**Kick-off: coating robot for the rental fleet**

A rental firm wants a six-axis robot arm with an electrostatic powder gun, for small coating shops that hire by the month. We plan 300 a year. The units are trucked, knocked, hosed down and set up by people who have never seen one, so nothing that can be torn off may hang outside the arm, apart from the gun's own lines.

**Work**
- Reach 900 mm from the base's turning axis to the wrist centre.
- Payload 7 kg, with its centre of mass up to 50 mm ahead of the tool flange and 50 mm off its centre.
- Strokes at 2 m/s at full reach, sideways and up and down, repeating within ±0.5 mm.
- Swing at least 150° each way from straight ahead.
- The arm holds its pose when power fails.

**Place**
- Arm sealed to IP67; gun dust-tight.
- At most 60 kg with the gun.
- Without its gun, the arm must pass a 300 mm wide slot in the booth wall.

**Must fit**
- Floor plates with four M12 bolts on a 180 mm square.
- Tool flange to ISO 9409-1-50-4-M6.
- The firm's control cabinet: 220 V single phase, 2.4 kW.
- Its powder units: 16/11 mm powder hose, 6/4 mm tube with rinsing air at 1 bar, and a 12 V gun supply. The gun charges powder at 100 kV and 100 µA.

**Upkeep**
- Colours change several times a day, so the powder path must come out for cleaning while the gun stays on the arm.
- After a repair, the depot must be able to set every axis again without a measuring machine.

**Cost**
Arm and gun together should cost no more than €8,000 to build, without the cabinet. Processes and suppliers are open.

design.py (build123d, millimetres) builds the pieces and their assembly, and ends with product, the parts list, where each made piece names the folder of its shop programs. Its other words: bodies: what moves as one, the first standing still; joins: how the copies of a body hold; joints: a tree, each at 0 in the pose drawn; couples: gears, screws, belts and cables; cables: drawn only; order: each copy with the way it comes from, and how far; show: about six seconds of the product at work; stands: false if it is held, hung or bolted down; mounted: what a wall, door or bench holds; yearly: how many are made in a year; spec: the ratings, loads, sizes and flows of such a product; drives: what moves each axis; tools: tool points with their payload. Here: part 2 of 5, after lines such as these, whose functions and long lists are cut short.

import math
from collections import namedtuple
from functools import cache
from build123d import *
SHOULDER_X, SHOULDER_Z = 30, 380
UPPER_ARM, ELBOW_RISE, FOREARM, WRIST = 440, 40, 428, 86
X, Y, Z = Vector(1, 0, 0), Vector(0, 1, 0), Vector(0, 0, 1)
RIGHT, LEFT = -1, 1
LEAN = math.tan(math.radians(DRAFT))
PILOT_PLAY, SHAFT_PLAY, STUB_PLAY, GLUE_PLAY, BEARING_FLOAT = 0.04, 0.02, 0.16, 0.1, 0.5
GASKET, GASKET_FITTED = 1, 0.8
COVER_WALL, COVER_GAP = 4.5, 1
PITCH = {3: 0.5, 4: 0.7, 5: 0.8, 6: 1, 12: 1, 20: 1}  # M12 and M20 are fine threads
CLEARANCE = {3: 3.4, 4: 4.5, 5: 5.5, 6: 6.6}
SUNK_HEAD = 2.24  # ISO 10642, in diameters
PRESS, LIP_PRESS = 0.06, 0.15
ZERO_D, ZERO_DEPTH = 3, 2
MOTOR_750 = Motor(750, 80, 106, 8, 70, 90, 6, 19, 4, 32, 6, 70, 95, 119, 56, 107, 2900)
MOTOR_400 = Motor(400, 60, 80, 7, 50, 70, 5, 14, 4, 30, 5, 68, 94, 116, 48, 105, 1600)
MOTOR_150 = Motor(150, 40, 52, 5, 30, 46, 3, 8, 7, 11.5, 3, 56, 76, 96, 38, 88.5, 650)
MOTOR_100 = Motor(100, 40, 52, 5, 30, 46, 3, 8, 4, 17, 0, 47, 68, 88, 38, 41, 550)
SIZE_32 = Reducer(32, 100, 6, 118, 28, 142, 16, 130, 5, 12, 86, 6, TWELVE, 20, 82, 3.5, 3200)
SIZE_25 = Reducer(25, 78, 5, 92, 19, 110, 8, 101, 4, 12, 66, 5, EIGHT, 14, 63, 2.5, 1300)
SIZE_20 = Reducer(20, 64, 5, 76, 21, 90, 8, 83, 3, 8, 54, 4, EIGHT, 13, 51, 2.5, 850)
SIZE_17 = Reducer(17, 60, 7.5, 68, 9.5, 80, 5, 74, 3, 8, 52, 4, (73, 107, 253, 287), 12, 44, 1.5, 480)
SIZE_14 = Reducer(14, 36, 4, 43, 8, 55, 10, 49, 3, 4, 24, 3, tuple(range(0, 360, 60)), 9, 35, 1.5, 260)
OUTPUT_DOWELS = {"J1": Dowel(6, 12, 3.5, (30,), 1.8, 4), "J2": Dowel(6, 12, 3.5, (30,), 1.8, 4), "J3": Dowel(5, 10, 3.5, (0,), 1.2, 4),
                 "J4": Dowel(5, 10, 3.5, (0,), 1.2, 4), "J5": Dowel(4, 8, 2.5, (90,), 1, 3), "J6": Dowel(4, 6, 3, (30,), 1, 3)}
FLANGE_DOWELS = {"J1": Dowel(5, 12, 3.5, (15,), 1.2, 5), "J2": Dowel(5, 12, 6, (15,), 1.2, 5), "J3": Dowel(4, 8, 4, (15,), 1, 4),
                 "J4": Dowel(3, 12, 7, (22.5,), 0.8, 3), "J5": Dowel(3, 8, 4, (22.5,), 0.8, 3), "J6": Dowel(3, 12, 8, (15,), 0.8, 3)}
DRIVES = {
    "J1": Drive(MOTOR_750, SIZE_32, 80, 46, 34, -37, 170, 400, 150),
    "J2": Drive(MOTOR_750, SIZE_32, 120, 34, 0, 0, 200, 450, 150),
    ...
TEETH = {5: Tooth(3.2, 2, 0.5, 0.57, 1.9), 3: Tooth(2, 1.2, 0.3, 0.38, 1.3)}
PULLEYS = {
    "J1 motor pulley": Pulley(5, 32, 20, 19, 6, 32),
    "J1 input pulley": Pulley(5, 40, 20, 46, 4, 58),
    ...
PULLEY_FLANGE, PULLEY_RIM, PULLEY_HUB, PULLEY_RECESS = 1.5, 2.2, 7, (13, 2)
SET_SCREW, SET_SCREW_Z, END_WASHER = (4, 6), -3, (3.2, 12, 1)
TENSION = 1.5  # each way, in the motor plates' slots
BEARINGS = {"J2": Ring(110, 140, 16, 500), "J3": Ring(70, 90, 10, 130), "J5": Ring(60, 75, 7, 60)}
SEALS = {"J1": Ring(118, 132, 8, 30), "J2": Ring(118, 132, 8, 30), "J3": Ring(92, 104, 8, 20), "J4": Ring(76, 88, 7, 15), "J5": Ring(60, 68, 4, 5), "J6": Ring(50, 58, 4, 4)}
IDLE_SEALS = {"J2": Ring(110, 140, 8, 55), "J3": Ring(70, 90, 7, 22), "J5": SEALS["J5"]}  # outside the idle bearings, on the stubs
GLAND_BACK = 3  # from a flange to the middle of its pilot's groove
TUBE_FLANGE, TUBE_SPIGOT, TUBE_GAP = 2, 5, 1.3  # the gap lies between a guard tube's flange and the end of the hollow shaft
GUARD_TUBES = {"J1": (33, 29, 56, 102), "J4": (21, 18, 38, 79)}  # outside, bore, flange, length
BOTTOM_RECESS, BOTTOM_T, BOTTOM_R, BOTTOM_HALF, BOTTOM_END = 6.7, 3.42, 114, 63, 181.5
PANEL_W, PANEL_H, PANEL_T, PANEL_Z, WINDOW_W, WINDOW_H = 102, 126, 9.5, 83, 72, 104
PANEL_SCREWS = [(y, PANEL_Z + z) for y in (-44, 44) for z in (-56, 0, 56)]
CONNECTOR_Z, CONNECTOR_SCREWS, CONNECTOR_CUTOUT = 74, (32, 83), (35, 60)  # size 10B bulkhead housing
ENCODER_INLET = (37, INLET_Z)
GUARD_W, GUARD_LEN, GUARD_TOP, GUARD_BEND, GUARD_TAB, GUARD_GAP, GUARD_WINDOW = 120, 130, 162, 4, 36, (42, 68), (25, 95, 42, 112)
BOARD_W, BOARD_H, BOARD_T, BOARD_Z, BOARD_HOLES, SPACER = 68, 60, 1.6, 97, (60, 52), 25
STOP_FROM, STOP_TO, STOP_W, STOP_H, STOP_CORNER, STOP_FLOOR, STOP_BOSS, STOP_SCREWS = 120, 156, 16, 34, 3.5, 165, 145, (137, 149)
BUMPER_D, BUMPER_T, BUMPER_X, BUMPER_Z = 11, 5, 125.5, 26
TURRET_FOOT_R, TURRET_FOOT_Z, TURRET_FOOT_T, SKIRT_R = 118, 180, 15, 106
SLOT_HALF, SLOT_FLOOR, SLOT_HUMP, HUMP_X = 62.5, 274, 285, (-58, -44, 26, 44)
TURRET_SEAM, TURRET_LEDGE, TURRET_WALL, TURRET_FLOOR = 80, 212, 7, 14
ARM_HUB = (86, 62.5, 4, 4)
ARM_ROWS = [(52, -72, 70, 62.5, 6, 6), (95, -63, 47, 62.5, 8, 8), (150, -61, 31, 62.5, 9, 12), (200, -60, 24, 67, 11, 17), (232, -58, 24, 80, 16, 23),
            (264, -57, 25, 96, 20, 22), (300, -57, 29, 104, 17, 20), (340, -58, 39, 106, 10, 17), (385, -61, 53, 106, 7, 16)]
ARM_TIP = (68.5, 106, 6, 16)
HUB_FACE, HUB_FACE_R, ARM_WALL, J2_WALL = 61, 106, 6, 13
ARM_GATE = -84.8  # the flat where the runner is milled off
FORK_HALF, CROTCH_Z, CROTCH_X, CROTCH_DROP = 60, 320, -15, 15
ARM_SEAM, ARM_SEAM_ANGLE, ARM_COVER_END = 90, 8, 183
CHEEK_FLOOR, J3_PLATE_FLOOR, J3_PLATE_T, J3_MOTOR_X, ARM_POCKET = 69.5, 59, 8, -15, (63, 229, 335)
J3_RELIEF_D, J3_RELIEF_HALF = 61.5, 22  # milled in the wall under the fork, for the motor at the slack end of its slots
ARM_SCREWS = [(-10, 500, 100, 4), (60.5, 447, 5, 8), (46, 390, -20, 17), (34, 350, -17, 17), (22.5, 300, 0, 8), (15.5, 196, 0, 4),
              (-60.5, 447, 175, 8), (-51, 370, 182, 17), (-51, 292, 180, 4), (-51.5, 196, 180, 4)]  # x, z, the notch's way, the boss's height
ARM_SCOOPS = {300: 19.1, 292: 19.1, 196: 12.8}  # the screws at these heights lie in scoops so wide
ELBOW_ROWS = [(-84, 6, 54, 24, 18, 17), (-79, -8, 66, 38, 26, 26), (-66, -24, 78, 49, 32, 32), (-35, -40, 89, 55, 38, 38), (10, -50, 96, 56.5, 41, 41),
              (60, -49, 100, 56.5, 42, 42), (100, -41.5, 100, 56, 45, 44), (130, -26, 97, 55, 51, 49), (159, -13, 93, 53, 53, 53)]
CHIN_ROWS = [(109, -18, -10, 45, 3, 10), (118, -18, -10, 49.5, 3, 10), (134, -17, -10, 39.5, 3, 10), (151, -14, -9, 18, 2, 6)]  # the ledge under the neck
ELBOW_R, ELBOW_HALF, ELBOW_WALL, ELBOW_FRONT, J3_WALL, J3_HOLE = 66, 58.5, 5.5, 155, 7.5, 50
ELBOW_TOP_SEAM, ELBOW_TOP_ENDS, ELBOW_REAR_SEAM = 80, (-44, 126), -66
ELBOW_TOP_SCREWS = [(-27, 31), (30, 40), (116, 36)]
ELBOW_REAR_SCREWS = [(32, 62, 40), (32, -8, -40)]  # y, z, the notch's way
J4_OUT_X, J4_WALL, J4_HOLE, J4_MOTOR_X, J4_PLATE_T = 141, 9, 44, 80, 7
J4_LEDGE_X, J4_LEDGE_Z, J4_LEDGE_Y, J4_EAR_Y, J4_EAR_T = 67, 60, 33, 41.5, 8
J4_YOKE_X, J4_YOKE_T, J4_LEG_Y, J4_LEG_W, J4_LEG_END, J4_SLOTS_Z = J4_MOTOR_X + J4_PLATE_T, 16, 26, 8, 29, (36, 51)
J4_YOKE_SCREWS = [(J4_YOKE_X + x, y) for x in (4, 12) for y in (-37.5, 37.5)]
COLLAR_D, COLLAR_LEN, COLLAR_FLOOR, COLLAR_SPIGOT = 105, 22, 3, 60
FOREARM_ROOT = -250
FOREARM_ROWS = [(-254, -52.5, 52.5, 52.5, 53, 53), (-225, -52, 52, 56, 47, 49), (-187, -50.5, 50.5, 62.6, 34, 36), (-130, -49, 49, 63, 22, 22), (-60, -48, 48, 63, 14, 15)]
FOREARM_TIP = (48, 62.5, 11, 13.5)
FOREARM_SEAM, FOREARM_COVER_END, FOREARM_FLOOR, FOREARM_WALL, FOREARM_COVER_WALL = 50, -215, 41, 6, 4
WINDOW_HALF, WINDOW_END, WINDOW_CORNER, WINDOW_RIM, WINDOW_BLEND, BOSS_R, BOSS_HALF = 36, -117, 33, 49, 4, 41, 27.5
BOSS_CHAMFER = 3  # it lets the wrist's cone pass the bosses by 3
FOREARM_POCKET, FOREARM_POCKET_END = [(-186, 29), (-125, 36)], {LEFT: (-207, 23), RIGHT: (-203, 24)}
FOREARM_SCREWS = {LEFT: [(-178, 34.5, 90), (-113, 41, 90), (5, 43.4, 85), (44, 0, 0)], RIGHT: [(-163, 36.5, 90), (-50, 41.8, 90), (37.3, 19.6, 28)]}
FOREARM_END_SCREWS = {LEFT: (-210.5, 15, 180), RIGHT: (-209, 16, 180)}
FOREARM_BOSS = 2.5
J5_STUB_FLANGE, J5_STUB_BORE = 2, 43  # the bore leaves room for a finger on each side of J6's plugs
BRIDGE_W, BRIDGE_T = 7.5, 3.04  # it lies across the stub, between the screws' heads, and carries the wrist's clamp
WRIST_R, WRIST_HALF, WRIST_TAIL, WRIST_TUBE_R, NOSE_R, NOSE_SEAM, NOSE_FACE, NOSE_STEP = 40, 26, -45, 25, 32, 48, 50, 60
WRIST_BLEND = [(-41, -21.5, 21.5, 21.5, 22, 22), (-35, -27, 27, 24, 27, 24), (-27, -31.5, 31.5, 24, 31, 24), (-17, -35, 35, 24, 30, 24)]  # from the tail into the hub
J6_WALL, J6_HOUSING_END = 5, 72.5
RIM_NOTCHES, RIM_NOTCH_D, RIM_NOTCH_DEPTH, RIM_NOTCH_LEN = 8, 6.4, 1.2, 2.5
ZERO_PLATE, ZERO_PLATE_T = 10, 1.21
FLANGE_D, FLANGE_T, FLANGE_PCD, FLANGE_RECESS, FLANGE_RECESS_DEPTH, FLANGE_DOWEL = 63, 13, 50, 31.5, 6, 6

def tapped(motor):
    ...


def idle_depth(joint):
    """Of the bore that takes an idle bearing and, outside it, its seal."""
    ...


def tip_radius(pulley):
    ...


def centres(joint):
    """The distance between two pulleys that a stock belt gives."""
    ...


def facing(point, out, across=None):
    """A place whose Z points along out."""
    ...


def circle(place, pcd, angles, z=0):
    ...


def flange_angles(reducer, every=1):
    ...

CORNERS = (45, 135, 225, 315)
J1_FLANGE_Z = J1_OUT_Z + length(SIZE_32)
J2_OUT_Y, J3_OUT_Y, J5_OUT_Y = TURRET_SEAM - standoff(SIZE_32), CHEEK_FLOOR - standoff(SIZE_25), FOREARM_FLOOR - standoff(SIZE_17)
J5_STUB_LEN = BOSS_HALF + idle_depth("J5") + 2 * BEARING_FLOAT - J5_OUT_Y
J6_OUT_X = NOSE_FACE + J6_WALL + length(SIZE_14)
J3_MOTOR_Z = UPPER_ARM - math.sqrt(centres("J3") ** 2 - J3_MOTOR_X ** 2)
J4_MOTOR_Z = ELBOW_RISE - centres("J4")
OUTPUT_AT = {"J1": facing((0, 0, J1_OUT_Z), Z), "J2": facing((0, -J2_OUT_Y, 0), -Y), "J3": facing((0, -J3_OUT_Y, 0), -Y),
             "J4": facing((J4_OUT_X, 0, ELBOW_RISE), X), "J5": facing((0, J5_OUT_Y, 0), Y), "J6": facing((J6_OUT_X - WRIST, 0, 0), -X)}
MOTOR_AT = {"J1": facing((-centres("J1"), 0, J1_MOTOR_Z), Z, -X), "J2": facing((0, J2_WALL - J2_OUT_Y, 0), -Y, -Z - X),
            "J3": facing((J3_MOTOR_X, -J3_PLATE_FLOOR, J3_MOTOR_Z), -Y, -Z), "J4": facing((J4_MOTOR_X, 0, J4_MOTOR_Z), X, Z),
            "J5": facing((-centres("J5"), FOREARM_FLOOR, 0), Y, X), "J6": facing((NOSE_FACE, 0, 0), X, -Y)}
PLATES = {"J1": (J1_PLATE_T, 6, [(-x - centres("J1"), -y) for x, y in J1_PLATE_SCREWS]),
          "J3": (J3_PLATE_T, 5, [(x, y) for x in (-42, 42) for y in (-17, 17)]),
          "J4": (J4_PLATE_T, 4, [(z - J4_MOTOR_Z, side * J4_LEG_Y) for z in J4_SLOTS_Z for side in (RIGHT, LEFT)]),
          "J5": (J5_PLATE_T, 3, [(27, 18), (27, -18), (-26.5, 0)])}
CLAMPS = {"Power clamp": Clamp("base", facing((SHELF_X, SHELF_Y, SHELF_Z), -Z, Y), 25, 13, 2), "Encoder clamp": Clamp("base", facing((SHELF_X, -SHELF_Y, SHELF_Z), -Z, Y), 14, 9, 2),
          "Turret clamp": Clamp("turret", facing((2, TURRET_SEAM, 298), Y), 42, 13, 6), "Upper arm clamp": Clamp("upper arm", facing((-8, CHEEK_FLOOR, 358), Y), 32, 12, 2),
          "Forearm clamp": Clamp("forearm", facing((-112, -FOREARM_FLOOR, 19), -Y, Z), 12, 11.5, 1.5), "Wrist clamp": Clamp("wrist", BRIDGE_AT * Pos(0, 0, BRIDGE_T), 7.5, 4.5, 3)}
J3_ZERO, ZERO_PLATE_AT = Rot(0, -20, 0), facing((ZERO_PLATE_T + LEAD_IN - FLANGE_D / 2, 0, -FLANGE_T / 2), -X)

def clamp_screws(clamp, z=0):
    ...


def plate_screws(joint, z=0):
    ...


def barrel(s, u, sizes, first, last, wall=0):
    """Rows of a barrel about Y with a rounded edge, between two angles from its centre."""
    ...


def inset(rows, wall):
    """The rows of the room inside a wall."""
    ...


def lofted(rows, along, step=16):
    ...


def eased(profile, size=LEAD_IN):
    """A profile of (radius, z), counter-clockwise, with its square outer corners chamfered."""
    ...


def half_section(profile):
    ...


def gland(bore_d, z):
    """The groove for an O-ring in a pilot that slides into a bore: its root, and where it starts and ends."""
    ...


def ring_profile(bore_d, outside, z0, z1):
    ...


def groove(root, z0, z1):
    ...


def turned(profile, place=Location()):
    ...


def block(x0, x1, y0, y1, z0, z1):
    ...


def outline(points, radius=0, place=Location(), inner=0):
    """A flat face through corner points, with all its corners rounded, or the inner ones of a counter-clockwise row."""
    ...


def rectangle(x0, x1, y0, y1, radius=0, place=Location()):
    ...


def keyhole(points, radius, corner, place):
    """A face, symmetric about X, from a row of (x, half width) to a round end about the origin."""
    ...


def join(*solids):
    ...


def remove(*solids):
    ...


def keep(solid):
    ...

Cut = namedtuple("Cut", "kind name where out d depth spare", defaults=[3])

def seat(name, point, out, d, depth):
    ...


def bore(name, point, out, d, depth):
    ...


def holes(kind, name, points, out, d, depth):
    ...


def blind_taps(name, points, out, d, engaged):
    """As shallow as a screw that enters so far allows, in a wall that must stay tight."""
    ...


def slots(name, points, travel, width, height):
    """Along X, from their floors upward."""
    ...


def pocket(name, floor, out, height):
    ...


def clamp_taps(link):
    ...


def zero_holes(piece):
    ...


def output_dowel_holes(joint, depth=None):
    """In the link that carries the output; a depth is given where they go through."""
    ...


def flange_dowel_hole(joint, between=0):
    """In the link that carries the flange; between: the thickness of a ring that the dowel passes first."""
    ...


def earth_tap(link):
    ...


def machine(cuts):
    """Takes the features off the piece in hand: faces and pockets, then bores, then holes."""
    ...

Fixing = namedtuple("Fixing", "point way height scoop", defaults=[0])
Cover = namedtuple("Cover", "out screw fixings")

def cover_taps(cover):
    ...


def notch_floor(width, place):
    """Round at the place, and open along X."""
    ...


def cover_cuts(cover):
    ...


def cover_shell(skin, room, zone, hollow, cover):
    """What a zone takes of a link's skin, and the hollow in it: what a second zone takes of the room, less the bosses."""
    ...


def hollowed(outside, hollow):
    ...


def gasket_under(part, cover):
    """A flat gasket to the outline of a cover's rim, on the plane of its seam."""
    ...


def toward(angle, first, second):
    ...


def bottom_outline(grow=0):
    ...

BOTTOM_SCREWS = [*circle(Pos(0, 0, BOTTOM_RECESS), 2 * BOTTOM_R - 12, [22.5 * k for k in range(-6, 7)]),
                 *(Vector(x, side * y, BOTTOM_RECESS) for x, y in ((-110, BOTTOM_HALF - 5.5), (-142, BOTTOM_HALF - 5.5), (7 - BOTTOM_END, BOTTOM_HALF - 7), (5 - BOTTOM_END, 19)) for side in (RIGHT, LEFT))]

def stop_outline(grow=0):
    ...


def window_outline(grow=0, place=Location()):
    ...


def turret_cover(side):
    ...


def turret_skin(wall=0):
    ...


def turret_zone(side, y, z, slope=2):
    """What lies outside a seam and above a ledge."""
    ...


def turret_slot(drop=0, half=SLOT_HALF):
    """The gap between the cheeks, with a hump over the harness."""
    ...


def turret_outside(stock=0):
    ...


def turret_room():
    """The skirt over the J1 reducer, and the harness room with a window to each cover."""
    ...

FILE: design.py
def turret_cuts():
    r, (tube_d, _, tube_flange, _) = SIZE_32, GUARD_TUBES["J1"]
    cuts = [
        pocket("foot", rectangle(-160, 160, -160, 160, 0, Pos(0, 0, TURRET_FOOT_Z)), -Z, 9),
        seat("reducer flange", (0, 0, J1_FLANGE_Z - 5), -Z, r.flange_d, 5),
        bore("lead to the flange", (0, 0, J1_FLANGE_Z - 7), -Z, r.flange_d + 7, 2),
        bore("guard tube flange", (0, 0, J1_FLANGE_Z), -Z, tube_flange + 0.2, TUBE_FLANGE),
        seat("harness way", (0, 0, J1_FLANGE_Z + TUBE_FLANGE), -Z, tube_d, 10),
        blind_taps("J1 flange screws", circle(Pos(0, 0, J1_FLANGE_Z), r.pcd, flange_angles(r)), -Z, r.screw, 9),
        flange_dowel_hole("J1"),
        flange_dowel_hole("J2"),
        earth_tap("turret"),
        clamp_taps("turret"),
    ]
    for side in (RIGHT, LEFT):
        face = facing((SHOULDER_X, side * TURRET_SEAM, SHOULDER_Z), Y * side)
        cuts += [
            pocket("cover seat", rectangle(-150, 160, TURRET_LEDGE, 510, 0, facing((0, side * TURRET_SEAM, 0), -Y)), Y * side, 35),
            seat("J2 pilot", face.position, Y * side, r.barrel_d, TURRET_SEAM - SLOT_HALF + 1),
            holes("tap", "J2 flange screws", circle(face, r.pcd, flange_angles(r, 1 if side == RIGHT else 2)), Y * side, r.screw, 11.5),
            cover_taps(turret_cover(side)),
        ]
    return cuts


def make_turret():
    with BuildPart() as turret:
        join(turret_outside())
        remove(turret_slot())
        remove(turret_room())
        machine([cut for cut in turret_cuts() if cut.kind != "pocket"] + zero_holes("turret"))
    return turret.part


@cache
def turret_cover_casting(side, stock=0):
    rim = TURRET_SEAM + GASKET_FITTED - stock
    return cover_shell(turret_skin(), turret_skin(COVER_WALL), turret_zone(side, rim, TURRET_LEDGE + COVER_GAP - 0.04 * stock),
                       turret_zone(side, rim - 1, TURRET_LEDGE + COVER_GAP + COVER_WALL), turret_cover(side))


@cache
def make_right_turret_cover():
    with BuildPart() as cover:
        hollowed(*turret_cover_casting(RIGHT))
        machine(cover_cuts(turret_cover(RIGHT)))
    return cover.part


def make_left_turret_cover():
    with BuildPart() as cover:
        join(mirror(make_right_turret_cover(), Plane.XZ, mode=Mode.PRIVATE))
    return cover.part


def make_turret_gasket():
    return gasket_under(make_right_turret_cover(), turret_cover(RIGHT))


# ================================================================ upper arm
def arm_seam(z):
    return ARM_SEAM - (UPPER_ARM - z) * math.tan(math.radians(ARM_SEAM_ANGLE))


def arm_cover(side):
    out, up = toward(-ARM_SEAM_ANGLE, Y * side, Z), toward(90 - ARM_SEAM_ANGLE, Y * side, Z)
    return Cover(out, 4, [Fixing(Vector(x, side * arm_seam(z), z), toward(a, X, up), h, ARM_SCOOPS.get(z, 0)) for x, z, a, h in ARM_SCREWS])


def arm_seam_place(side):
    """At the cover's lower end, with X up the seam."""
    return facing((0, side * arm_seam(ARM_COVER_END), ARM_COVER_END), arm_cover(side).out, Z)


def arm_zone(side, lift, start, slope=3):
    corners = [(start, lift), (start + 70 * math.tan(math.radians(slope)), 70), (360, 70), (360, lift)]
    return Solid.extrude(Face(Wire.make_polygon([(u, -110, w) for u, w in corners])), Y * 220).moved(arm_seam_place(side))


@cache
def arm_skin():
    return lofted(barrel(0, 0, ARM_HUB, -84, 14) + ARM_ROWS + barrel(UPPER_ARM, 0, ARM_TIP, -14, 84), "Z")


@cache
def arm_cover_room():
    return lofted(inset(ARM_ROWS, COVER_WALL)[2:] + barrel(UPPER_ARM, 0, ARM_TIP, -14, 84, COVER_WALL), "Z")


def arm_fork(grow=0):
    """The gap for the elbow: a U whose floor falls away to front and back."""
    wires, half = [], FORK_HALF + grow
    for x in (-95, -55, -25, 0, 25, 55, 95):
        low, knee = CROTCH_Z - grow - CROTCH_DROP * (math.hypot(x, 22) - 22) / 24, CROTCH_Z + FORK_HALF
        at = lambda y, z: Vector(CROTCH_X + x, y, z)
        edges = [Edge.make_bezier(at(0, low), at(s * 0.55 * half, low), at(s * half, knee - 0.55 * (knee - low)), at(s * half, knee)) for s in (-1, 1)]
        sides = Wire.make_polygon([at(half, knee), at(half, 530), at(-half, 530), at(-half, knee)], close=False)
        wires.append(Wire([*edges, *sides.edges()]))
    return Solid.make_loft(wires)


@cache
def arm_room():
    """The hub round the J2 motor, and the shank up to the J3 motor."""
    inner, motor, bearing = ARM_HUB[0] - 7.5, J2_OUT_Y - J2_WALL - 1.5, HUB_FACE - idle_depth("J2")
    rows = [(z, u0, u1, half, r, r) for (z, u0, u1, *_), half, r in zip(inset(ARM_ROWS, ARM_WALL), (55.5, 55.5, 54, 47, 48, 50, 50, 50), (8, 8, 9, 13, 10, 8, 8, 8))]
    with BuildPart() as room:
        join(lofted([(20, -66, 64, 55.5, 8, 8), *rows], "Z", 22))
        remove(arm_fork(ARM_WALL), turned(ring_profile(0, 2 * inner - 3, -70, 70), facing((0, 0, 0), Y)))
        join(turned([(0, 5 - bearing), (inner - 5, 5 - bearing), (inner, 10 - bearing), (inner, motor + 6), (inner - 5, motor + 11), (68, motor + 10), (58, motor), (0, motor)], facing((0, 0, 0), -Y)))
    return room.part


def arm_pockets(side, grow=0):
    """Floors of the belt or harness way in a cheek, of the motor plate's pocket, and of the motor's window."""
    width, low, high = ARM_POCKET
    x0, x1 = J3_MOTOR_X - width / 2 - grow, J3_MOTOR_X + width / 2 + grow
    level = lambda y: facing((0, side * y, 0), -Y)
    along = facing((0, side * (CHEEK_FLOOR - grow), UPPER_ARM), -Y, Vector(-J3_MOTOR_X, 0, UPPER_ARM - J3_MOTOR_Z))
    start = J3_MOTOR_Z - MOTOR_400.frame / 2 - 3 if side == RIGHT else low - 8
    return [keyhole([(high - UPPER_ARM - 16, 24 + grow), (high - UPPER_ARM + 4, 33 + grow)], SIZE_25.flange_d / 2 + 1.5 + grow, 7, along),
            rectangle(x0, x1, low - grow, high + grow, 7, level(J3_PLATE_FLOOR - grow)),
            rectangle(x0 + 0.5, x1 - 0.5, start - grow, J3_MOTOR_Z + MOTOR_400.frame / 2 + 3 + grow, 7, level(45))]


def arm_cuts():
    r, seal, bearing, m = SIZE_32, SEALS["J2"], BEARINGS["J2"], MOTOR_750
    seal_floor, motor_y = J2_OUT_Y + r.out_len - 1, J2_WALL - J2_OUT_Y
    cuts = []
    for side in (RIGHT, LEFT):
        out, cheek = Y * side, facing((0, side * CHEEK_FLOOR, UPPER_ARM), Y * side)
        flange = circle(cheek, SIZE_25.pcd, flange_angles(SIZE_25, 1 if side == RIGHT else 2))
        cuts += [
            pocket("hub face", Face(Wire.make_circle(HUB_FACE_R)).moved(facing((0, side * HUB_FACE, 0), out)), out, 4),
            *(pocket(name, floor, out, 60) for name, floor in zip(("cheek way", "plate pocket", "motor window"), arm_pockets(side))),
            seat("J3 pilot", cheek.position, out, SIZE_25.barrel_d, CHEEK_FLOOR - FORK_HALF + 1),
            # The reducer's screws carry J3's torque and take the whole cheek; their threadlocker seals them, behind the elbow's face
            holes("tap", "J3 flange screws", flange, out, SIZE_25.screw, CHEEK_FLOOR - FORK_HALF + 2) if side == RIGHT else blind_taps("J3 stub screws", flange, out, SIZE_25.screw, 5),
            pocket("cover seat", rectangle(0, 360, -110, 110, 0, arm_seam_place(side)), arm_cover(side).out, 40),
            cover_taps(arm_cover(side)),
        ]
    return cuts + [
        pocket("gate", rectangle(-30, 30, -70, 70, 0, Pos(0, 0, ARM_GATE)), -Z, 3),
        seat("lip seal", (0, -HUB_FACE, 0), -Y, seal.outside, HUB_FACE - seal_floor),
        seat("reducer output", (0, -seal_floor, 0), -Y, r.out_d, seal_floor - J2_OUT_Y),
        seat("motor pilot", (0, -J2_OUT_Y, 0), -Y, m.pilot, J2_WALL + 2.5),
        holes("drill", "output screws", circle(OUTPUT_AT["J2"], r.out_pcd, r.out_angles), -Y, CLEARANCE[r.out_screw], J2_WALL + 2),
        holes("tap", "motor screws", circle(MOTOR_AT["J2"], m.pcd, CORNERS, J2_WALL), -Y, m.screw, J2_WALL + 4),
        bore("J3 motor relief", (J3_MOTOR_X, -J3_RELIEF_HALF, J3_MOTOR_Z + TENSION), -Y, J3_RELIEF_D, 2 * J3_RELIEF_HALF),
        holes("tap", "motor plate screws", plate_screws("J3"), -Y, PLATES["J3"][1], 13),
        output_dowel_holes("J2", J2_WALL + 3),
        flange_dowel_hole("J3"),
        seat("idle bearing", (0, HUB_FACE, 0), Y, bearing.outside + GLUE_PLAY, idle_depth("J2")),
        bore("bearing shoulder", (0, HUB_FACE - idle_depth("J2"), 0), Y, bearing.outside - 8, 6),
        bore("motor seat", (0, motor_y + 3, 0), Y, m.corner + 4, 3),
        holes("spot", "output screw seats", circle(OUTPUT_AT["J2"], r.out_pcd, r.out_angles, -J2_WALL / 2), Y, 10.5, J2_WALL / 2 + 0.5),
        clamp_taps("upper arm"),
        earth_tap("upper arm"),
    ]


@cache
def arm_outside(stock=0):
    with BuildPart() as arm:
        join(arm_skin())
        remove(*(arm_zone(side, stock, stock, ARM_SEAM_ANGLE - 2 if stock else 0) for side in (RIGHT, LEFT)))
    return arm.part


def make_upper_arm():
    with BuildPart() as arm:
        join(arm_outside())
        remove(arm_fork())
        remove(arm_room())
        machine([cut for cut in arm_cuts() if cut.name != "cover seat"] + zero_holes("upper arm"))
    return arm.part


@cache
def arm_cover_casting(side, stock=0):
    rim = GASKET_FITTED - stock
    return cover_shell(arm_skin(), arm_cover_room(), arm_zone(side, rim, COVER_GAP - 0.06 * stock), arm_zone(side, rim - 1, 22), arm_cover(side))


@cache
def make_right_arm_cover():
    with BuildPart() as cover:
        hollowed(*arm_cover_casting(RIGHT))
        machine(cover_cuts(arm_cover(RIGHT)))
    return cover.part


def make_left_arm_cover():
    with BuildPart() as cover:
        join(mirror(make_right_arm_cover(), Plane.XZ, mode=Mode.PRIVATE))
    return cover.part


def make_arm_gasket():
    return gasket_under(make_right_arm_cover(), arm_cover(RIGHT))


# ================================================================ elbow
ELBOW_TOP = Cover(Z, 4, [Fixing(Vector(x, s * y, ELBOW_TOP_SEAM), Y * s, 4) for x, y in ELBOW_TOP_SCREWS for s in (RIGHT, LEFT)])
ELBOW_REAR = Cover(-X, 4, [Fixing(Vector(ELBOW_REAR_SEAM, s * y, z), toward(a, Y * s, Z), 4) for y, z, a in ELBOW_REAR_SCREWS for s in (RIGHT, LEFT)])


@cache
def elbow_skin(wall=0):
    if not wall:
        return lofted(ELBOW_ROWS, "X", 13)
    return lofted([(ELBOW_ROWS[0][0] + wall, 10, 50, 20, 14, 14), *inset(ELBOW_ROWS[2:], wall)], "X", 13)


def elbow_top_zone(z, shorter, slope=2):
    (x0, x1), lean = ELBOW_TOP_ENDS, 50 * math.tan(math.radians(slope))
    corners = [(x0 + shorter, z), (x1 - shorter, z), (x1 - shorter - lean, z + 50), (x0 + shorter + lean, z + 50)]
    return Solid.extrude(outline(corners, 0, facing((0, 70, 0), -Y)), Y * -140)


@cache
def elbow_outside(stock=0):
    half, r = ELBOW_HALF + stock, ELBOW_R - ELBOW_HALF * LEAN
    with BuildPart() as elbow:
        join(elbow_skin())
        join(lofted(CHIN_ROWS, "X"))
        join(turned([(0, -half), (r - stock * LEAN, -half), (ELBOW_R, 0), (r - stock * LEAN, half), (0, half)], facing((0, 0, 0), Y)))
    return elbow.part


@cache
def elbow_room():
    """The room for the J4 motor, less the J3 seats, the yoke's ledges and the bosses for the covers."""
    inner, near = ELBOW_R - 7, J3_OUT_Y - J3_WALL - 1.5
    far = ELBOW_HALF - idle_depth("J3") - 4.5
    with BuildPart() as room:
        join(elbow_skin(ELBOW_WALL))
        keep(block(ELBOW_REAR_SEAM - 6, J4_OUT_X - J4_WALL - 1.5, -70, 70, -70, 110))
        join(turned([(0, -far + 2), (inner - 4, -far + 2), (inner, -far + 6), (inner, near + 2), (inner - 4, near + 6), (0, near + 6)], facing((0, 0, 0), -Y)))
        remove(turned([(0, near), (41, near), (47, near + 7.5), (57, near + 7.5), (60, 60), (0, 60)], facing((0, 0, 0), -Y)),
               turned([(0, far), (50, far), (53, 60), (0, 60)], facing((0, 0, 0), Y)))
        x0, x1 = ELBOW_TOP_ENDS
        remove(block(-90, x0 + 8, -70, 70, ELBOW_TOP_SEAM - 9.5, 120), block(x1 - 8, 160, -70, 70, ELBOW_TOP_SEAM - 7, 120))
        ledge = (J4_LEDGE_X, J4_YOKE_X + J4_YOKE_T + 2, J4_LEDGE_Z - 14, J4_LEDGE_Z + 1.5, 3)
        remove(*(Solid.extrude(rectangle(*ledge, facing((0, s * J4_LEDGE_Y, 0), -Y)), Y * (s * 28)) for s in (RIGHT, LEFT)))
        remove(*(turned([(0, -17), (3, -17), (6, -13), (6, 20), (0, 20)], facing(f.point, c.out)) for c in (ELBOW_TOP, ELBOW_REAR) for f in c.fixings))
    return room.part


def elbow_cuts():
    r3, r4, bearing = SIZE_25, SIZE_20, BEARINGS["J3"]
    floor3, floor4 = J3_OUT_Y + r3.out_len - 1, J4_OUT_X + r4.out_len - 1
    x0, x1 = ELBOW_TOP_ENDS
    return [
        *(pocket("side face", rectangle(-100, 100, -100, 100, 0, facing((0, s * ELBOW_HALF, 0), Y * s)), Y * s, 4) for s in (RIGHT, LEFT)),
        seat("J3 lip seal", (0, -ELBOW_HALF, 0), -Y, SEALS["J3"].outside, ELBOW_HALF - floor3),
        seat("J3 output", (0, -floor3, 0), -Y, r3.out_d, floor3 - J3_OUT_Y),
        bore("J3 centre", (0, -J3_OUT_Y, 0), -Y, J3_HOLE, J3_WALL + 2.5),
        holes("drill", "J3 output screws", circle(OUTPUT_AT["J3"], r3.out_pcd, r3.out_angles), -Y, CLEARANCE[r3.out_screw], J3_WALL + 2.5),
        output_dowel_holes("J3", J3_WALL + 3.5),
        seat("idle bearing", (0, ELBOW_HALF, 0), Y, bearing.outside + GLUE_PLAY, idle_depth("J3")),
        bore("bearing shoulder", (0, ELBOW_HALF - idle_depth("J3"), 0), Y, bearing.outside - 6, 7.5),
        holes("spot", "J3 screw seats", circle(OUTPUT_AT["J3"], r3.out_pcd, r3.out_angles, -J3_WALL), Y, 11, 3),
        pocket("front face", rectangle(-90, 90, -90, 90, 0, facing((ELBOW_FRONT, 0, ELBOW_RISE), X)), X, 6),
        seat("J4 lip seal", (ELBOW_FRONT, 0, ELBOW_RISE), X, SEALS["J4"].outside, ELBOW_FRONT - floor4),
        seat("J4 output", (floor4, 0, ELBOW_RISE), X, r4.out_d, floor4 - J4_OUT_X),
        bore("pulley way", (J4_OUT_X, 0, ELBOW_RISE), X, J4_HOLE, J4_WALL + 2.5),
        holes("back", "J4 screw seat", [(J4_OUT_X - J4_WALL, 0, ELBOW_RISE)], X, r4.out_pcd + 9, 4),
        holes("drill", "J4 output screws", circle(OUTPUT_AT["J4"], r4.out_pcd, r4.out_angles), X, CLEARANCE[r4.out_screw], J4_WALL + 1),
        output_dowel_holes("J4", J4_WALL + 1.5),
        pocket("top cover seat", rectangle(x0, x1, -90, 90, 0, Pos(0, 0, ELBOW_TOP_SEAM)), Z, 30),
        pocket("yoke seat", rectangle(J4_MOTOR_X - 22, J4_YOKE_X + J4_YOKE_T + 6.5, -J4_EAR_Y - 0.5, J4_EAR_Y + 0.5, 6.5, Pos(0, 0, J4_LEDGE_Z)), Z, ELBOW_TOP_SEAM - J4_LEDGE_Z + 1),
        holes("tap", "yoke screws", [(x, y, J4_LEDGE_Z) for x, y in J4_YOKE_SCREWS], Z, 4, 9.5),
        earth_tap("elbow"),
        cover_taps(ELBOW_TOP),
        pocket("rear cover seat", rectangle(-90, 90, -90, 90, 0, facing((ELBOW_REAR_SEAM, 0, 26), -X)), -X, 25),
        cover_taps(ELBOW_REAR),
    ]


def make_elbow_housing():
    with BuildPart() as elbow:
        join(elbow_outside())
        remove(elbow_room())
        machine([cut for cut in elbow_cuts() if cut.name != "side face"] + zero_holes("elbow"))
    return elbow.part


@cache
def elbow_top_casting(stock=0):
    rim = ELBOW_TOP_SEAM + GASKET_FITTED - stock
    return cover_shell(elbow_skin(), elbow_skin(COVER_WALL), elbow_top_zone(rim, COVER_GAP - 0.04 * stock), elbow_top_zone(rim - 1, COVER_GAP + 6), ELBOW_TOP)


@cache
def make_elbow_top_cover():
    with BuildPart() as cover:
        hollowed(*elbow_top_casting())
        machine(cover_cuts(ELBOW_TOP))
    return cover.part


@cache
def elbow_rear_casting(stock=0):
    rim = ELBOW_REAR_SEAM - GASKET_FITTED + stock
    return cover_shell(elbow_skin(), elbow_skin(COVER_WALL), block(-100, rim, -70, 70, -70, 110), block(-100, rim + 1, -70, 70, -70, 110), ELBOW_REAR)


@cache
def make_elbow_rear_cover():
    with BuildPart() as cover:
        hollowed(*elbow_rear_casting())
        machine(cover_cuts(ELBOW_REAR))
    return cover.part


def make_elbow_top_gasket():
    return gasket_under(make_elbow_top_cover(), ELBOW_TOP)


def make_elbow_rear_gasket():
    return gasket_under(make_elbow_rear_cover(), ELBOW_REAR)


# ================================================================ forearm
def forearm_cover(side):
    rows = [(x, s * z, s * a) for x, z, a in (*FOREARM_SCREWS[side], FOREARM_END_SCREWS[side]) for s in ((1, -1) if z else (1,))]
    return Cover(Y * side, 3, [Fixing(Vector(x, side * FOREARM_SEAM, z), toward(a, X, Z), FOREARM_BOSS) for x, z, a in rows])


@cache
def forearm_skin(wall=0):
    rows = inset(FOREARM_ROWS, wall) if wall else FOREARM_ROWS
    return lofted(rows + barrel(0, 0, FOREARM_TIP, 0, 84, wall), "X", 12)


def forearm_zone(side, y, x, slope=3):
    corners = [(x, y), (x + (70 - y) * math.tan(math.radians(slope)), 70), (70, 70), (70, y)]
    return Solid.extrude(Face(Wire.make_polygon([(u, side * v, -70) for u, v in corners])), Z * 140)


def forearm_window(stock=0):
    """The opening between the cheeks, with its rounded rims, less the two bosses at the wrist."""
    opening = lambda grow: rectangle(WINDOW_END - grow, 110 + grow, -WINDOW_HALF - grow, WINDOW_HALF + grow, WINDOW_CORNER + grow)
    boss = [(0, BOSS_HALF - stock), (BOSS_R - BOSS_CHAMFER - stock, BOSS_HALF - stock), (BOSS_R, BOSS_HALF + BOSS_CHAMFER), (BOSS_R + 0.5, WINDOW_HALF - 2),
            (BOSS_R + 3.5, WINDOW_HALF + 1), (0, WINDOW_HALF + 1)]
    with BuildPart() as rim:
        extrude(opening(2 * WINDOW_BLEND), WINDOW_RIM, both=True)
        extrude(opening(0), WINDOW_RIM, both=True, mode=Mode.SUBTRACT)
        fillet([edge for face in rim.faces().filter_by(Axis.Z) for edge in face.inner_wires()[0].edges()], WINDOW_BLEND)
    with BuildPart() as window:
        extrude(opening(0.8 * WINDOW_BLEND), 65, both=True)
        remove(rim.part)
        remove(*(turned(boss, facing((0, 0, 0), Y * s)) for s in (RIGHT, LEFT)))
    return window.part


@cache
def forearm_room():
    start, end, half = FOREARM_ROOT + 14, WINDOW_END - FOREARM_WALL, FOREARM_FLOOR - 8
    return lofted([(start, -36, 36, 34, 32, 32), (start + 10, -45, 45, 40, 38, 36), (start + 30, -45, 45, half, 24, 20), (end - 8, -43, 43, half, 10, 10), (end, -41, 41, half - 4, 10, 10)], "X", 12)

def forearm_pockets(side, grow=0):
    x, half = -centres("J5"), MOTOR_150.frame / 2 + 1 + grow
    level = lambda y: facing((0, side * y, 0), -Y)
    window = (x - half - 1.5, x + half + 1.5, -half, half) if side == LEFT else (FOREARM_POCKET_END[side][0] + 1 - grow, x + half + 14, -half - 7, half + 7)
    widest = SIZE_17.flange_d if side == LEFT else BEARINGS["J5"].outside + 1
    return [keyhole([(u - grow, v + grow) for u, v in (FOREARM_POCKET_END[side], *FOREARM_POCKET)], widest / 2 + 0.6 + grow, 7, level(FOREARM_FLOOR - grow)),
            rectangle(*window, 6.5, level(FOREARM_FLOOR - 14))]


def forearm_cuts():
    r4, r5, bearing = SIZE_20, SIZE_17, BEARINGS["J5"]
    root, through = facing((FOREARM_ROOT, 0, 0), -X), FOREARM_FLOOR - BOSS_HALF + 2
    deep = FOREARM_FLOOR - BOSS_HALF - IDLE_SEALS["J5"].width - BEARING_FLOAT
    cuts = [
        pocket("root face", rectangle(-90, 90, -90, 90, 0, root), -X, 6),
        seat("collar spigot", root.position, -X, COLLAR_SPIGOT, 15),
        holes("tap", "J4 flange screws", circle(root, r4.pcd, flange_angles(r4)), -X, r4.screw, 10),
        seat("J5 pilot", (0, FOREARM_FLOOR, 0), Y, r5.barrel_d, through),
        holes("tap", "J5 flange screws", circle(facing((0, FOREARM_FLOOR, 0), Y), r5.pcd, flange_angles(r5)), Y, r5.screw, 8),
        holes("tap", "motor plate screws", plate_screws("J5"), Y, PLATES["J5"][1], 9.5),
        seat("idle bearing", (0, -FOREARM_FLOOR, 0), -Y, bearing.outside + GLUE_PLAY, deep),
        seat("idle seal", (0, deep - FOREARM_FLOOR, 0), -Y, IDLE_SEALS["J5"].outside, through - deep),
        flange_dowel_hole("J4", COLLAR_FLOOR),
        flange_dowel_hole("J5"),
        clamp_taps("forearm"),
        earth_tap("forearm"),
    ]
    for side in (RIGHT, LEFT):
        cuts += [
            pocket("cover seat", rectangle(FOREARM_COVER_END, 90, -90, 90, 0, facing((0, side * FOREARM_SEAM, 0), -Y)), Y * side, 16),
            *(pocket(name, floor, Y * side, 25) for name, floor in zip(("cheek way", "motor window"), forearm_pockets(side))),
            holes("back", "boss face", [(0, side * BOSS_HALF, 0)], Y * side, 2 * BOSS_R, 3),
            cover_taps(forearm_cover(side)),
        ]
    return cuts


def make_forearm():
    with BuildPart() as forearm:
        join(forearm_skin())
        remove(forearm_window())
        remove(forearm_room())
        machine(forearm_cuts() + zero_holes("forearm"))
    return forearm.part


@cache
def forearm_cover_casting(side, stock=0):
    rim = FOREARM_SEAM + GASKET_FITTED - stock
    return cover_shell(forearm_skin(), forearm_skin(FOREARM_COVER_WALL), forearm_zone(side, rim, FOREARM_COVER_END + COVER_GAP - 0.06 * stock),
                       forearm_zone(side, rim - 1, FOREARM_COVER_END + 7), forearm_cover(side))


@cache
def make_wrist_belt_cover():
    with BuildPart() as cover:
        hollowed(*forearm_cover_casting(LEFT))
        machine(cover_cuts(forearm_cover(LEFT)))
    return cover.part


@cache
def make_wrist_cable_cover():
    with BuildPart() as cover:
        hollowed(*forearm_cover_casting(RIGHT))
        machine(cover_cuts(forearm_cover(RIGHT)))
    return cover.part


def make_wrist_belt_gasket():
    return gasket_under(make_wrist_belt_cover(), forearm_cover(LEFT))


def make_wrist_cable_gasket():
    return gasket_under(make_wrist_cable_cover(), forearm_cover(RIGHT))


# ================================================================ wrist
@cache
def wrist_outside(stock=0):
    half, r, tube = WRIST_HALF + stock, WRIST_R - (WRIST_HALF + stock) * LEAN, WRIST_TUBE_R
    with BuildPart() as wrist:
        join(turned([(0, -half), (r, -half), (WRIST_R, 0), (r, half), (0, half)], facing((0, 0, 0), Y)))
        join(turned([(0, WRIST_TAIL - 0.6), (tube - 8, WRIST_TAIL), (tube - 3, WRIST_TAIL + 1.5), (tube - 0.5, WRIST_TAIL + 5), (tube, WRIST_TAIL + 10), (tube, BOSS_R + tube - WRIST_HALF),
                     (NOSE_R, BOSS_R + NOSE_R - WRIST_HALF), (NOSE_R, NOSE_FACE + 1.5 * stock), (0, NOSE_FACE + 1.5 * stock)], facing((0, 0, 0), X)))
        join(lofted(WRIST_BLEND, "X"))
    return wrist.part


def wrist_cuts():
    r5, r6, m = SIZE_17, SIZE_14, MOTOR_100
    half, nose = m.frame / 2 + 0.5, facing((NOSE_FACE, 0, 0), X)
    step = Face(Wire.make_circle(NOSE_R + 16), [Wire.make_circle((NOSE_STEP - STUB_PLAY) / 2)])
    cuts = [
        pocket("nose face", rectangle(-60, 60, -60, 60, 0, nose), X, 5),
        pocket("housing pilot", step.moved(facing((NOSE_SEAM, 0, 0), X)), X, 3),
        pocket("motor flange", rectangle(-half, half, -half, half, 6.5, nose * Pos(0, 0, -m.flange - 0.5)), X, 7),
        bore("motor", nose.position, X, m.frame + 1, m.cap + 1.5),
        blind_taps("J6 flange screws", circle(nose, r6.pcd, flange_angles(r6)), X, r6.screw, 5),
        bore("plug way", (0, -J5_OUT_Y, 0), -Y, 38, 18),
        output_dowel_holes("J5"),
        flange_dowel_hole("J6", J6_WALL),
    ]
    for side in (RIGHT, LEFT):
        face = facing((0, side * J5_OUT_Y, 0), Y * side)
        cuts += [pocket("side face", rectangle(-70, BOSS_R, -70, 70, 0, facing((0, side * WRIST_HALF, 0), -Y)), Y * side, 4),
                 seat("J5 pilot", (0, side * WRIST_HALF, 0), Y * side, r5.out_d, WRIST_HALF - J5_OUT_Y),
                 holes("drill", "J5 output screws", circle(face, r5.out_pcd, r5.out_angles), Y * side, CLEARANCE[r5.out_screw], J5_OUT_Y + 1)]
    return cuts


def make_wrist_body():
    with BuildPart() as wrist:
        join(wrist_outside())
        machine([cut for cut in wrist_cuts() if cut.name not in ("side face", "nose face")])
    return wrist.part


# ================================================================ turned pieces
# A turned piece is one profile of (radius, z), from the bore's low end outward, with the grooves and holes that follow.
def revolved(profile, cuts=(), grooves=()):
    with BuildPart() as piece:
        revolve(half_section(profile), Axis.Z)
        for sizes in grooves:
            remove(groove(*sizes))
        machine(cuts)
    return piece.part


STUBS = {"J2": (SIZE_32, TURRET_SEAM - HUB_FACE, 100, 6), "J3": (SIZE_25, CHEEK_FLOOR - ELBOW_HALF, 58, 5)}  # reducer, reach, bore, flange


def stub_profile(joint):
    """Flange, pilot in the cheek, and the journal that the seal runs on and the bearing floats on; z = 0 is the cheek's face."""
    (r, reach, bore_d, flange), bearing = STUBS[joint], BEARINGS[joint]
    pilot, journal, end = (r.barrel_d - STUB_PLAY) / 2, (bearing.bore - SHAFT_PLAY) / 2, -reach - idle_depth(joint)
    step = 2 * BEARING_FLOAT - reach
    return eased([(bore_d / 2, end), (journal, end), (journal, step), (pilot, step), (pilot, 0), (r.flange_d / 2, 0), (r.flange_d / 2, flange), (bore_d / 2, flange)])


def stub_groove(joint):
    return gland(STUBS[joint][0].barrel_d, -GLAND_BACK)


def stub_cuts(joint):
    r, _, _, flange = STUBS[joint]
    return [holes("drill", "flange screws", circle(Pos(0, 0, flange), r.pcd, flange_angles(r, 2)), Z, CLEARANCE[r.screw], flange + 1)]


def make_j2_idle_stub():
    return revolved(stub_profile("J2"), stub_cuts("J2"), [stub_groove("J2")])


def make_j3_idle_stub():
    return revolved(stub_profile("J3"), stub_cuts("J3"), [stub_groove("J3")])


J5_JOURNAL = (BEARINGS["J5"].bore - GLUE_PLAY) / 2
J5_STUB = eased([(J5_STUB_BORE / 2, 0), (J5_JOURNAL, 0), (J5_JOURNAL, J5_STUB_LEN), (32, J5_STUB_LEN),
                 (32, J5_STUB_LEN + J5_STUB_FLANGE), (J5_STUB_BORE / 2, J5_STUB_LEN + J5_STUB_FLANGE)])
J5_STUB_FACE = Pos(0, 0, J5_STUB_LEN + J5_STUB_FLANGE)
J5_STUB_CUTS = [holes("drill", "output screws", circle(J5_STUB_FACE, SIZE_17.out_pcd, SIZE_17.out_angles), Z, CLEARANCE[4], J5_STUB_LEN + 3),
                blind_taps("bridge screws", circle(J5_STUB_FACE, SIZE_17.out_pcd, (90, 270)), Z, 3, 5)]
BRIDGE_CUTS = [holes("tap", "clamp screws", [screw.position for screw in clamp_screws(CLAMPS["Wrist clamp"], BRIDGE_T)], Z, 3, BRIDGE_T + 2)]


def make_j5_idle_stub():
    return revolved(J5_STUB, J5_STUB_CUTS)


def bridge_flat():
    with BuildSketch() as flat:
        SlotCenterToCenter(SIZE_17.out_pcd + 2, BRIDGE_W)
        with GridLocations(SIZE_17.out_pcd, 0, 2, 1):
            Circle(CLEARANCE[3] / 2, mode=Mode.SUBTRACT)
    return flat.face()


def make_cable_bridge():
    with BuildPart() as bridge:
        extrude(bridge_flat(), BRIDGE_T)
        machine(BRIDGE_CUTS)
    return bridge.part


# z = 0 is the forearm's root face.
COLLAR = eased([(GUARD_TUBES["J4"][0] / 2, TUBE_FLANGE - COLLAR_FLOOR), (GUARD_TUBES["J4"][2] / 2 + 0.1, TUBE_FLANGE - COLLAR_FLOOR), (GUARD_TUBES["J4"][2] / 2 + 0.1, -COLLAR_FLOOR),
                (SIZE_20.flange_d / 2, -COLLAR_FLOOR), (SIZE_20.flange_d / 2, -COLLAR_FLOOR - 7), (SIZE_20.flange_d / 2 + 1, -COLLAR_FLOOR - 9), (SIZE_20.flange_d / 2 + 1, -COLLAR_LEN),
                (COLLAR_D / 2, -COLLAR_LEN), (COLLAR_D / 2, 0), ((COLLAR_SPIGOT - PILOT_PLAY) / 2, 0), ((COLLAR_SPIGOT - PILOT_PLAY) / 2, 4), (GUARD_TUBES["J4"][0] / 2, 4)])
COLLAR_CUTS = [holes("drill", "flange screws", circle(Location(), SIZE_20.pcd, flange_angles(SIZE_20)), Z, CLEARANCE[3], COLLAR_FLOOR + 1),
               holes("ream", "dowel", circle(Location(), SIZE_20.pcd, FLANGE_DOWELS["J4"].angles), Z, FLANGE_DOWELS["J4"].d, COLLAR_FLOOR + 1.5), *zero_holes("collar")]


def make_j4_collar():
    return revolved(COLLAR, COLLAR_CUTS)


# z = 0 is the wrist's nose face.
J6_MOUTH, J6_SEAL_Z = J6_HOUSING_END - NOSE_FACE, J6_HOUSING_END - NOSE_FACE - SEALS["J6"].width
J6_HOUSING = eased([(MOTOR_100.pilot / 2, 0), (NOSE_STEP / 2, 0), (NOSE_STEP / 2, NOSE_SEAM - NOSE_FACE + 0.2), (NOSE_R, NOSE_SEAM - NOSE_FACE + 0.2), (NOSE_R, J6_MOUTH),
                    (SEALS["J6"].outside / 2, J6_MOUTH), (SEALS["J6"].outside / 2, J6_SEAL_Z), (SIZE_14.flange_d / 2, J6_SEAL_Z), (SIZE_14.flange_d / 2, J6_WALL), (MOTOR_100.pilot / 2, J6_WALL)], 0.3)
J6_MOTOR_SEAT = 1.8
RIM_NOTCH = Pos(NOSE_R + RIM_NOTCH_D / 2 - RIM_NOTCH_DEPTH, 0, J6_MOUTH - RIM_NOTCH_LEN)
J6_HOUSING_CUTS = [Cut("notch", "rim notches", [notch_floor(RIM_NOTCH_D, Rot(0, 0, 360 * (k + 0.5) / RIM_NOTCHES) * RIM_NOTCH) for k in range(RIM_NOTCHES)], Z, RIM_NOTCH_D, RIM_NOTCH_LEN + 1),
                   holes("drill", "flange screws", circle(Pos(0, 0, J6_WALL), SIZE_14.pcd, flange_angles(SIZE_14)), Z, CLEARANCE[3], J6_WALL + 1),
                   holes("drill", "motor screws", circle(Pos(0, 0, J6_WALL), MOTOR_100.pcd, CORNERS), Z, CLEARANCE[3], J6_WALL + 1),
                   holes("spot", "motor screw seats", circle(Pos(0, 0, J6_MOTOR_SEAT), MOTOR_100.pcd, CORNERS), Z, 6, J6_WALL - J6_MOTOR_SEAT + 0.2),
                   holes("ream", "dowel", circle(Pos(0, 0, J6_WALL), SIZE_14.pcd, [-a for a in FLANGE_DOWELS["J6"].angles]), Z, FLANGE_DOWELS["J6"].d, J6_WALL + 1.5), *zero_holes("J6 housing")]


def make_j6_housing():
    return revolved(J6_HOUSING, J6_HOUSING_CUTS)


# z = 0 is the face that takes the tool; the skirt behind it runs in the lip seal.
FLANGE_BACK, FLANGE_SKIRT = J6_OUT_X - WRIST, J6_HOUSING_END - SEALS["J6"].width - WRIST
TOOL_FLANGE = eased([(0, FLANGE_BACK), (SIZE_14.out_d / 2, FLANGE_BACK), (SIZE_14.out_d / 2, FLANGE_BACK - 3), (SIZE_14.barrel_d / 2 + 1, FLANGE_BACK - 3),
                     (SIZE_14.barrel_d / 2 + 1, FLANGE_SKIRT), (SEALS["J6"].bore / 2, FLANGE_SKIRT), (SEALS["J6"].bore / 2, -FLANGE_T), (FLANGE_D / 2, -FLANGE_T), (FLANGE_D / 2, 0),
                     (FLANGE_RECESS / 2, 0), (FLANGE_RECESS / 2, -FLANGE_RECESS_DEPTH), (0, -FLANGE_RECESS_DEPTH)])
RECESS_FLOOR = Pos(0, 0, -FLANGE_RECESS_DEPTH)  # the screws in it are sunk, so that a tool's spigot has the whole depth
TOOL_FLANGE_CUTS = [blind_taps("tool screws", circle(Location(), FLANGE_PCD, CORNERS), Z, 6, 7.65),
                    holes("ream", "dowel", circle(Location(), FLANGE_PCD, [90]), Z, FLANGE_DOWEL, 7),
                    holes("drill", "output screws", circle(RECESS_FLOOR, SIZE_14.out_pcd, SIZE_14.out_angles), Z, CLEARANCE[3], 4),
                    holes("sink", "output screw heads", circle(RECESS_FLOOR, SIZE_14.out_pcd, SIZE_14.out_angles), Z, SUNK_HEAD * 3, 0),
                    holes("ream", "output dowel", circle(RECESS_FLOOR, SIZE_14.out_pcd, [-a for a in OUTPUT_DOWELS["J6"].angles]), Z, OUTPUT_DOWELS["J6"].shank - SHAFT_PLAY, 4.5),
                    pocket("flat for the zero plate", rectangle(-FLANGE_T, FLANGE_T, -FLANGE_T, FLANGE_T, 0, ZERO_PLATE_AT), -X, 3), *zero_holes("tool flange")]


def make_tool_flange():
    return revolved(TOOL_FLANGE, TOOL_FLANGE_CUTS)


def make_zero_plate():
    with BuildPart() as plate:
        with BuildSketch():
            RectangleRounded(ZERO_PLATE, ZERO_PLATE, 1)
            Circle(CLEARANCE[ZERO_D] / 2, mode=Mode.SUBTRACT)
        extrude(amount=ZERO_PLATE_T)
    return plate.part


def guard_tube_profile(joint):
    """The spigot is pressed into the link, and the reducer's back, z = 0, shuts the flange in: the tube stands still, clear of the hollow shaft."""
    outside, bore_d, flange, long = GUARD_TUBES[joint]
    spigot, top = (outside + PRESS) / 2, TUBE_FLANGE + TUBE_SPIGOT
    return eased([(bore_d / 2, -long), (outside / 2, -long), (outside / 2, 0), (flange / 2, 0), (flange / 2, TUBE_FLANGE), (spigot, TUBE_FLANGE), (spigot, top), (bore_d / 2, top)])


def make_j1_guard_tube():
    return revolved(guard_tube_profile("J1"))


def make_j4_guard_tube():
    return revolved(guard_tube_profile("J4"))


def pulley_profile(p, track=None):
    """z = 0 is the back of the flange; behind it lies the hub, or else both ends are recessed."""
    tip, bore_r, (recess_r, deep) = tip_radius(p), p.bore / 2, (PULLEY_RECESS[0] / 2, PULLEY_RECESS[1])
    back = [(bore_r, -PULLEY_HUB), (p.hub / 2, -PULLEY_HUB), (p.hub / 2, 0)] if p.hub else [(bore_r, deep), (recess_r, deep), (recess_r, 0)]
    front = [(bore_r, p.length)] if p.hub else [(recess_r, p.length), (recess_r, p.length - deep), (bore_r, p.length - deep)]
    return eased([*back, (tip + PULLEY_RIM, 0), (tip + PULLEY_RIM, PULLEY_FLANGE), (track or tip, PULLEY_FLANGE), (track or tip, p.length), *front], 0.3)


def key_top(shaft, key):
    return shaft / 2 + 0.45 * key


def groove_centre(p):
    tooth = TEETH[p.pitch]
    return tip_radius(p) - tooth.depth + tooth.width / 2


def set_screw_cuts(p):
    d = SET_SCREW[0]
    return [holes("tap", "set screw", [(-p.hub / 2, 0, SET_SCREW_Z)], -X, d, (p.hub - p.bore) / 2 + 2 * PITCH[d])] if p.hub else []


def make_pulley(name):
    p = PULLEYS[name]
    tooth, root = TEETH[p.pitch], tip_radius(p) - TEETH[p.pitch].depth
    with BuildPart() as pulley:
        revolve(half_section(pulley_profile(p, root - 0.3)), Axis.Z)
        with BuildSketch(Plane.XY.offset(PULLEY_FLANGE)) as teeth:
            Circle(tip_radius(p))
            with PolarLocations(groove_centre(p), p.teeth):
                Circle(tooth.width / 2, mode=Mode.SUBTRACT)
            fillet(teeth.vertices().filter_by(lambda v: abs(math.hypot(v.X, v.Y) - tip_radius(p)) < 0.01), tooth.tip)
            Circle(root - 1, mode=Mode.SUBTRACT)
        extrude(amount=p.length - PULLEY_FLANGE)
        remove(block(0, key_top(p.bore, p.key), -p.key / 2, p.key / 2, -PULLEY_HUB - 1, p.length + 1))  # DIN 6885 keyway
        machine(set_screw_cuts(p))
    return pulley.part


# ================================================================ milled and sheet pieces
def plate_outline(joint):
    """About the motor's axis; the belt is tensioned along X."""
    top, half = J4_SLOTS_Z[-1] - J4_MOTOR_Z + 7, J4_LEG_Y + J4_LEG_W / 2
    forked = [(-29.5, 23), (-28.6, 26.8), (-25.5, half), (top, half), (top, 21), (30, 21)]
    return {"J1": outline([(-55, -63), (-31, -63), (-18, -45), (44, -45), (61, -38), (61, 38), (44, 45), (-18, 45), (-31, 63), (-55, 63)], 6),
            "J3": rectangle(-50, 50, -30.5, 30.5, 7),
            "J4": outline([(x, -y) for x, y in forked] + forked[::-1], 0, inner=5),
            "J5": outline([(32, 23), (-20, 23), (-31, 8), (-31, -8), (-20, -23), (32, -23)], 4)}[joint]


def plate_cuts(joint):
    (t, screw, places), m = PLATES[joint], DRIVES[joint].motor
    top, width = Pos(0, 0, t), CLEARANCE[screw]
    tensioning = slots("tensioning slot", [(x, y, -0.3) for x, y in places], 2 * TENSION, width, t + 0.5)
    screws = circle(top, m.pcd, CORNERS)
    return [seat("motor pilot", top.position, Z, m.pilot, t + 0.3), tensioning,
            holes("tap", "motor screws", screws, Z, m.screw, t + 2 * PITCH[m.screw]) if not tapped(m) else holes("drill", "motor screws", screws, Z, CLEARANCE[m.screw], t + 0.5)]


def make_motor_plate(joint):
    with BuildPart() as plate:
        extrude(plate_outline(joint), PLATES[joint][0])
        machine(plate_cuts(joint))
    return plate.part


def yoke_outline(corner=2.5):
    """Its rear face, in the elbow's coordinates: two legs beside the belt, and the ears."""
    inner, outer, top = J4_LEG_Y - J4_LEG_W / 2, J4_LEG_Y + J4_LEG_W / 2, J4_LEDGE_Z + J4_EAR_T
    half = [(inner, J4_LEDGE_Z + 2), (inner, J4_LEG_END), (outer, J4_LEG_END), (outer, J4_LEDGE_Z), (J4_EAR_Y, J4_LEDGE_Z), (J4_EAR_Y, top)]
    return outline(half + [(-y, z) for y, z in half[::-1]], 0, facing((J4_YOKE_X, 0, 0), X), corner)


YOKE_CUTS = [holes("tap", "motor plate screws", plate_screws("J4", J4_PLATE_T), -X, PLATES["J4"][1], 10),
             holes("drill", "ears", [(x, y, J4_LEDGE_Z + J4_EAR_T) for x, y in J4_YOKE_SCREWS], Z, CLEARANCE[4], J4_EAR_T + 0.5)]


def make_j4_yoke():
    with BuildPart() as yoke:
        extrude(yoke_outline(), J4_YOKE_T)
        machine(YOKE_CUTS)
    return yoke.part


# The block stands 12 deep in a close pocket, whose walls take the blow of the turret's lug.
STOP_SEAT = 27
STOP_CUTS = [holes("drill", "screws", [(-x, 0, STOP_H) for x in STOP_SCREWS], Z, CLEARANCE[6], STOP_H + 1),
             holes("spot", "screw seats", [(-x, 0, STOP_SEAT) for x in STOP_SCREWS], Z, 10.5, STOP_H - STOP_SEAT + 0.5),
             holes("tap", "bumpers", [(-BUMPER_X, STOP_W / 2, BUMPER_Z)], Y, 4, STOP_W + 2)]


def make_stop_block():
    with BuildPart() as stop:
        extrude(stop_outline(), STOP_H)
        machine(STOP_CUTS)
    return stop.part


def bottom_flat():
    with BuildSketch() as flat:
        add(bottom_outline())
        with Locations(*((p.X, p.Y) for p in BOTTOM_SCREWS)):
            Circle(CLEARANCE[4] / 2, mode=Mode.SUBTRACT)
    return flat.face()


def make_bottom_plate():
    with BuildPart() as plate:
        extrude(bottom_flat(), BOTTOM_T)
    return plate.part


def make_bottom_gasket():
    with BuildPart() as gasket:
        extrude(bottom_flat(), GASKET)
        extrude(bottom_outline(-10.5), GASKET, mode=Mode.SUBTRACT)
    return gasket.part


# The panel's own X is the base's -Y, its Y is the height, and its Z points outward.
CONNECTOR_HOLES = [(u * CONNECTOR_SCREWS[0] / 2, CONNECTOR_Z + v * CONNECTOR_SCREWS[1] / 2) for u in (-1, 1) for v in (-1, 1)]
SPACER_HOLES = [(u * BOARD_HOLES[0] / 2, BOARD_Z + v * BOARD_HOLES[1] / 2) for u in (-1, 1) for v in (-1, 1)]
SPACER_STUD = 6


def panel_rectangle(width, height, corner, middle=PANEL_Z, z=0):
    return rectangle(-width / 2, width / 2, -height / 2, height / 2, corner, Pos(0, middle, z))


PANEL_CUTS = [pocket("cut-out", panel_rectangle(*CONNECTOR_CUTOUT, 3.3, CONNECTOR_Z, -0.3), Z, PANEL_T + 0.5),
              holes("drill", "panel screws", [(x, y, PANEL_T) for x, y in PANEL_SCREWS], Z, CLEARANCE[4], PANEL_T + 0.5),
              blind_taps("connector screws", [(x, y, PANEL_T) for x, y in CONNECTOR_HOLES], Z, 4, 5),
              blind_taps("board spacers", [(x, y, 0) for x, y in SPACER_HOLES], -Z, 3, SPACER_STUD),
              holes("tap", "encoder socket", [(*ENCODER_INLET, PANEL_T)], Z, 12, PANEL_T + 2)]


def make_connector_panel():
    with BuildPart() as panel:
        extrude(panel_rectangle(PANEL_W, PANEL_H, 6), PANEL_T)
        machine(PANEL_CUTS)
    return panel.part


def make_panel_gasket():
    with BuildPart() as gasket:
        with BuildSketch():
            add(panel_rectangle(PANEL_W, PANEL_H, 6))
            add(window_outline(0.5), mode=Mode.SUBTRACT)
            with Locations(*PANEL_SCREWS):
                Circle(CLEARANCE[4] / 2, mode=Mode.SUBTRACT)
        extrude(amount=GASKET)
    return gasket.part


GUARD_CUTS = [holes("drill", "panel screws", [(x, y, BOTTOM_T) for x, y in PANEL_SCREWS], Z, CLEARANCE[4], BOTTOM_T + 0.5)]


def bent_ring(low, high, place, run):
    """Sheet bent round a rectangle; the plug guard keeps parts of two."""
    half, t = GUARD_W / 2, BOTTOM_T
    outside, inside = rectangle(-half, half, low, high, GUARD_BEND + t, place), rectangle(t - half, half - t, low + t, high - t, GUARD_BEND, place)
    return Solid.extrude(Face(outside.outer_wire(), [inside.outer_wire()]), run)
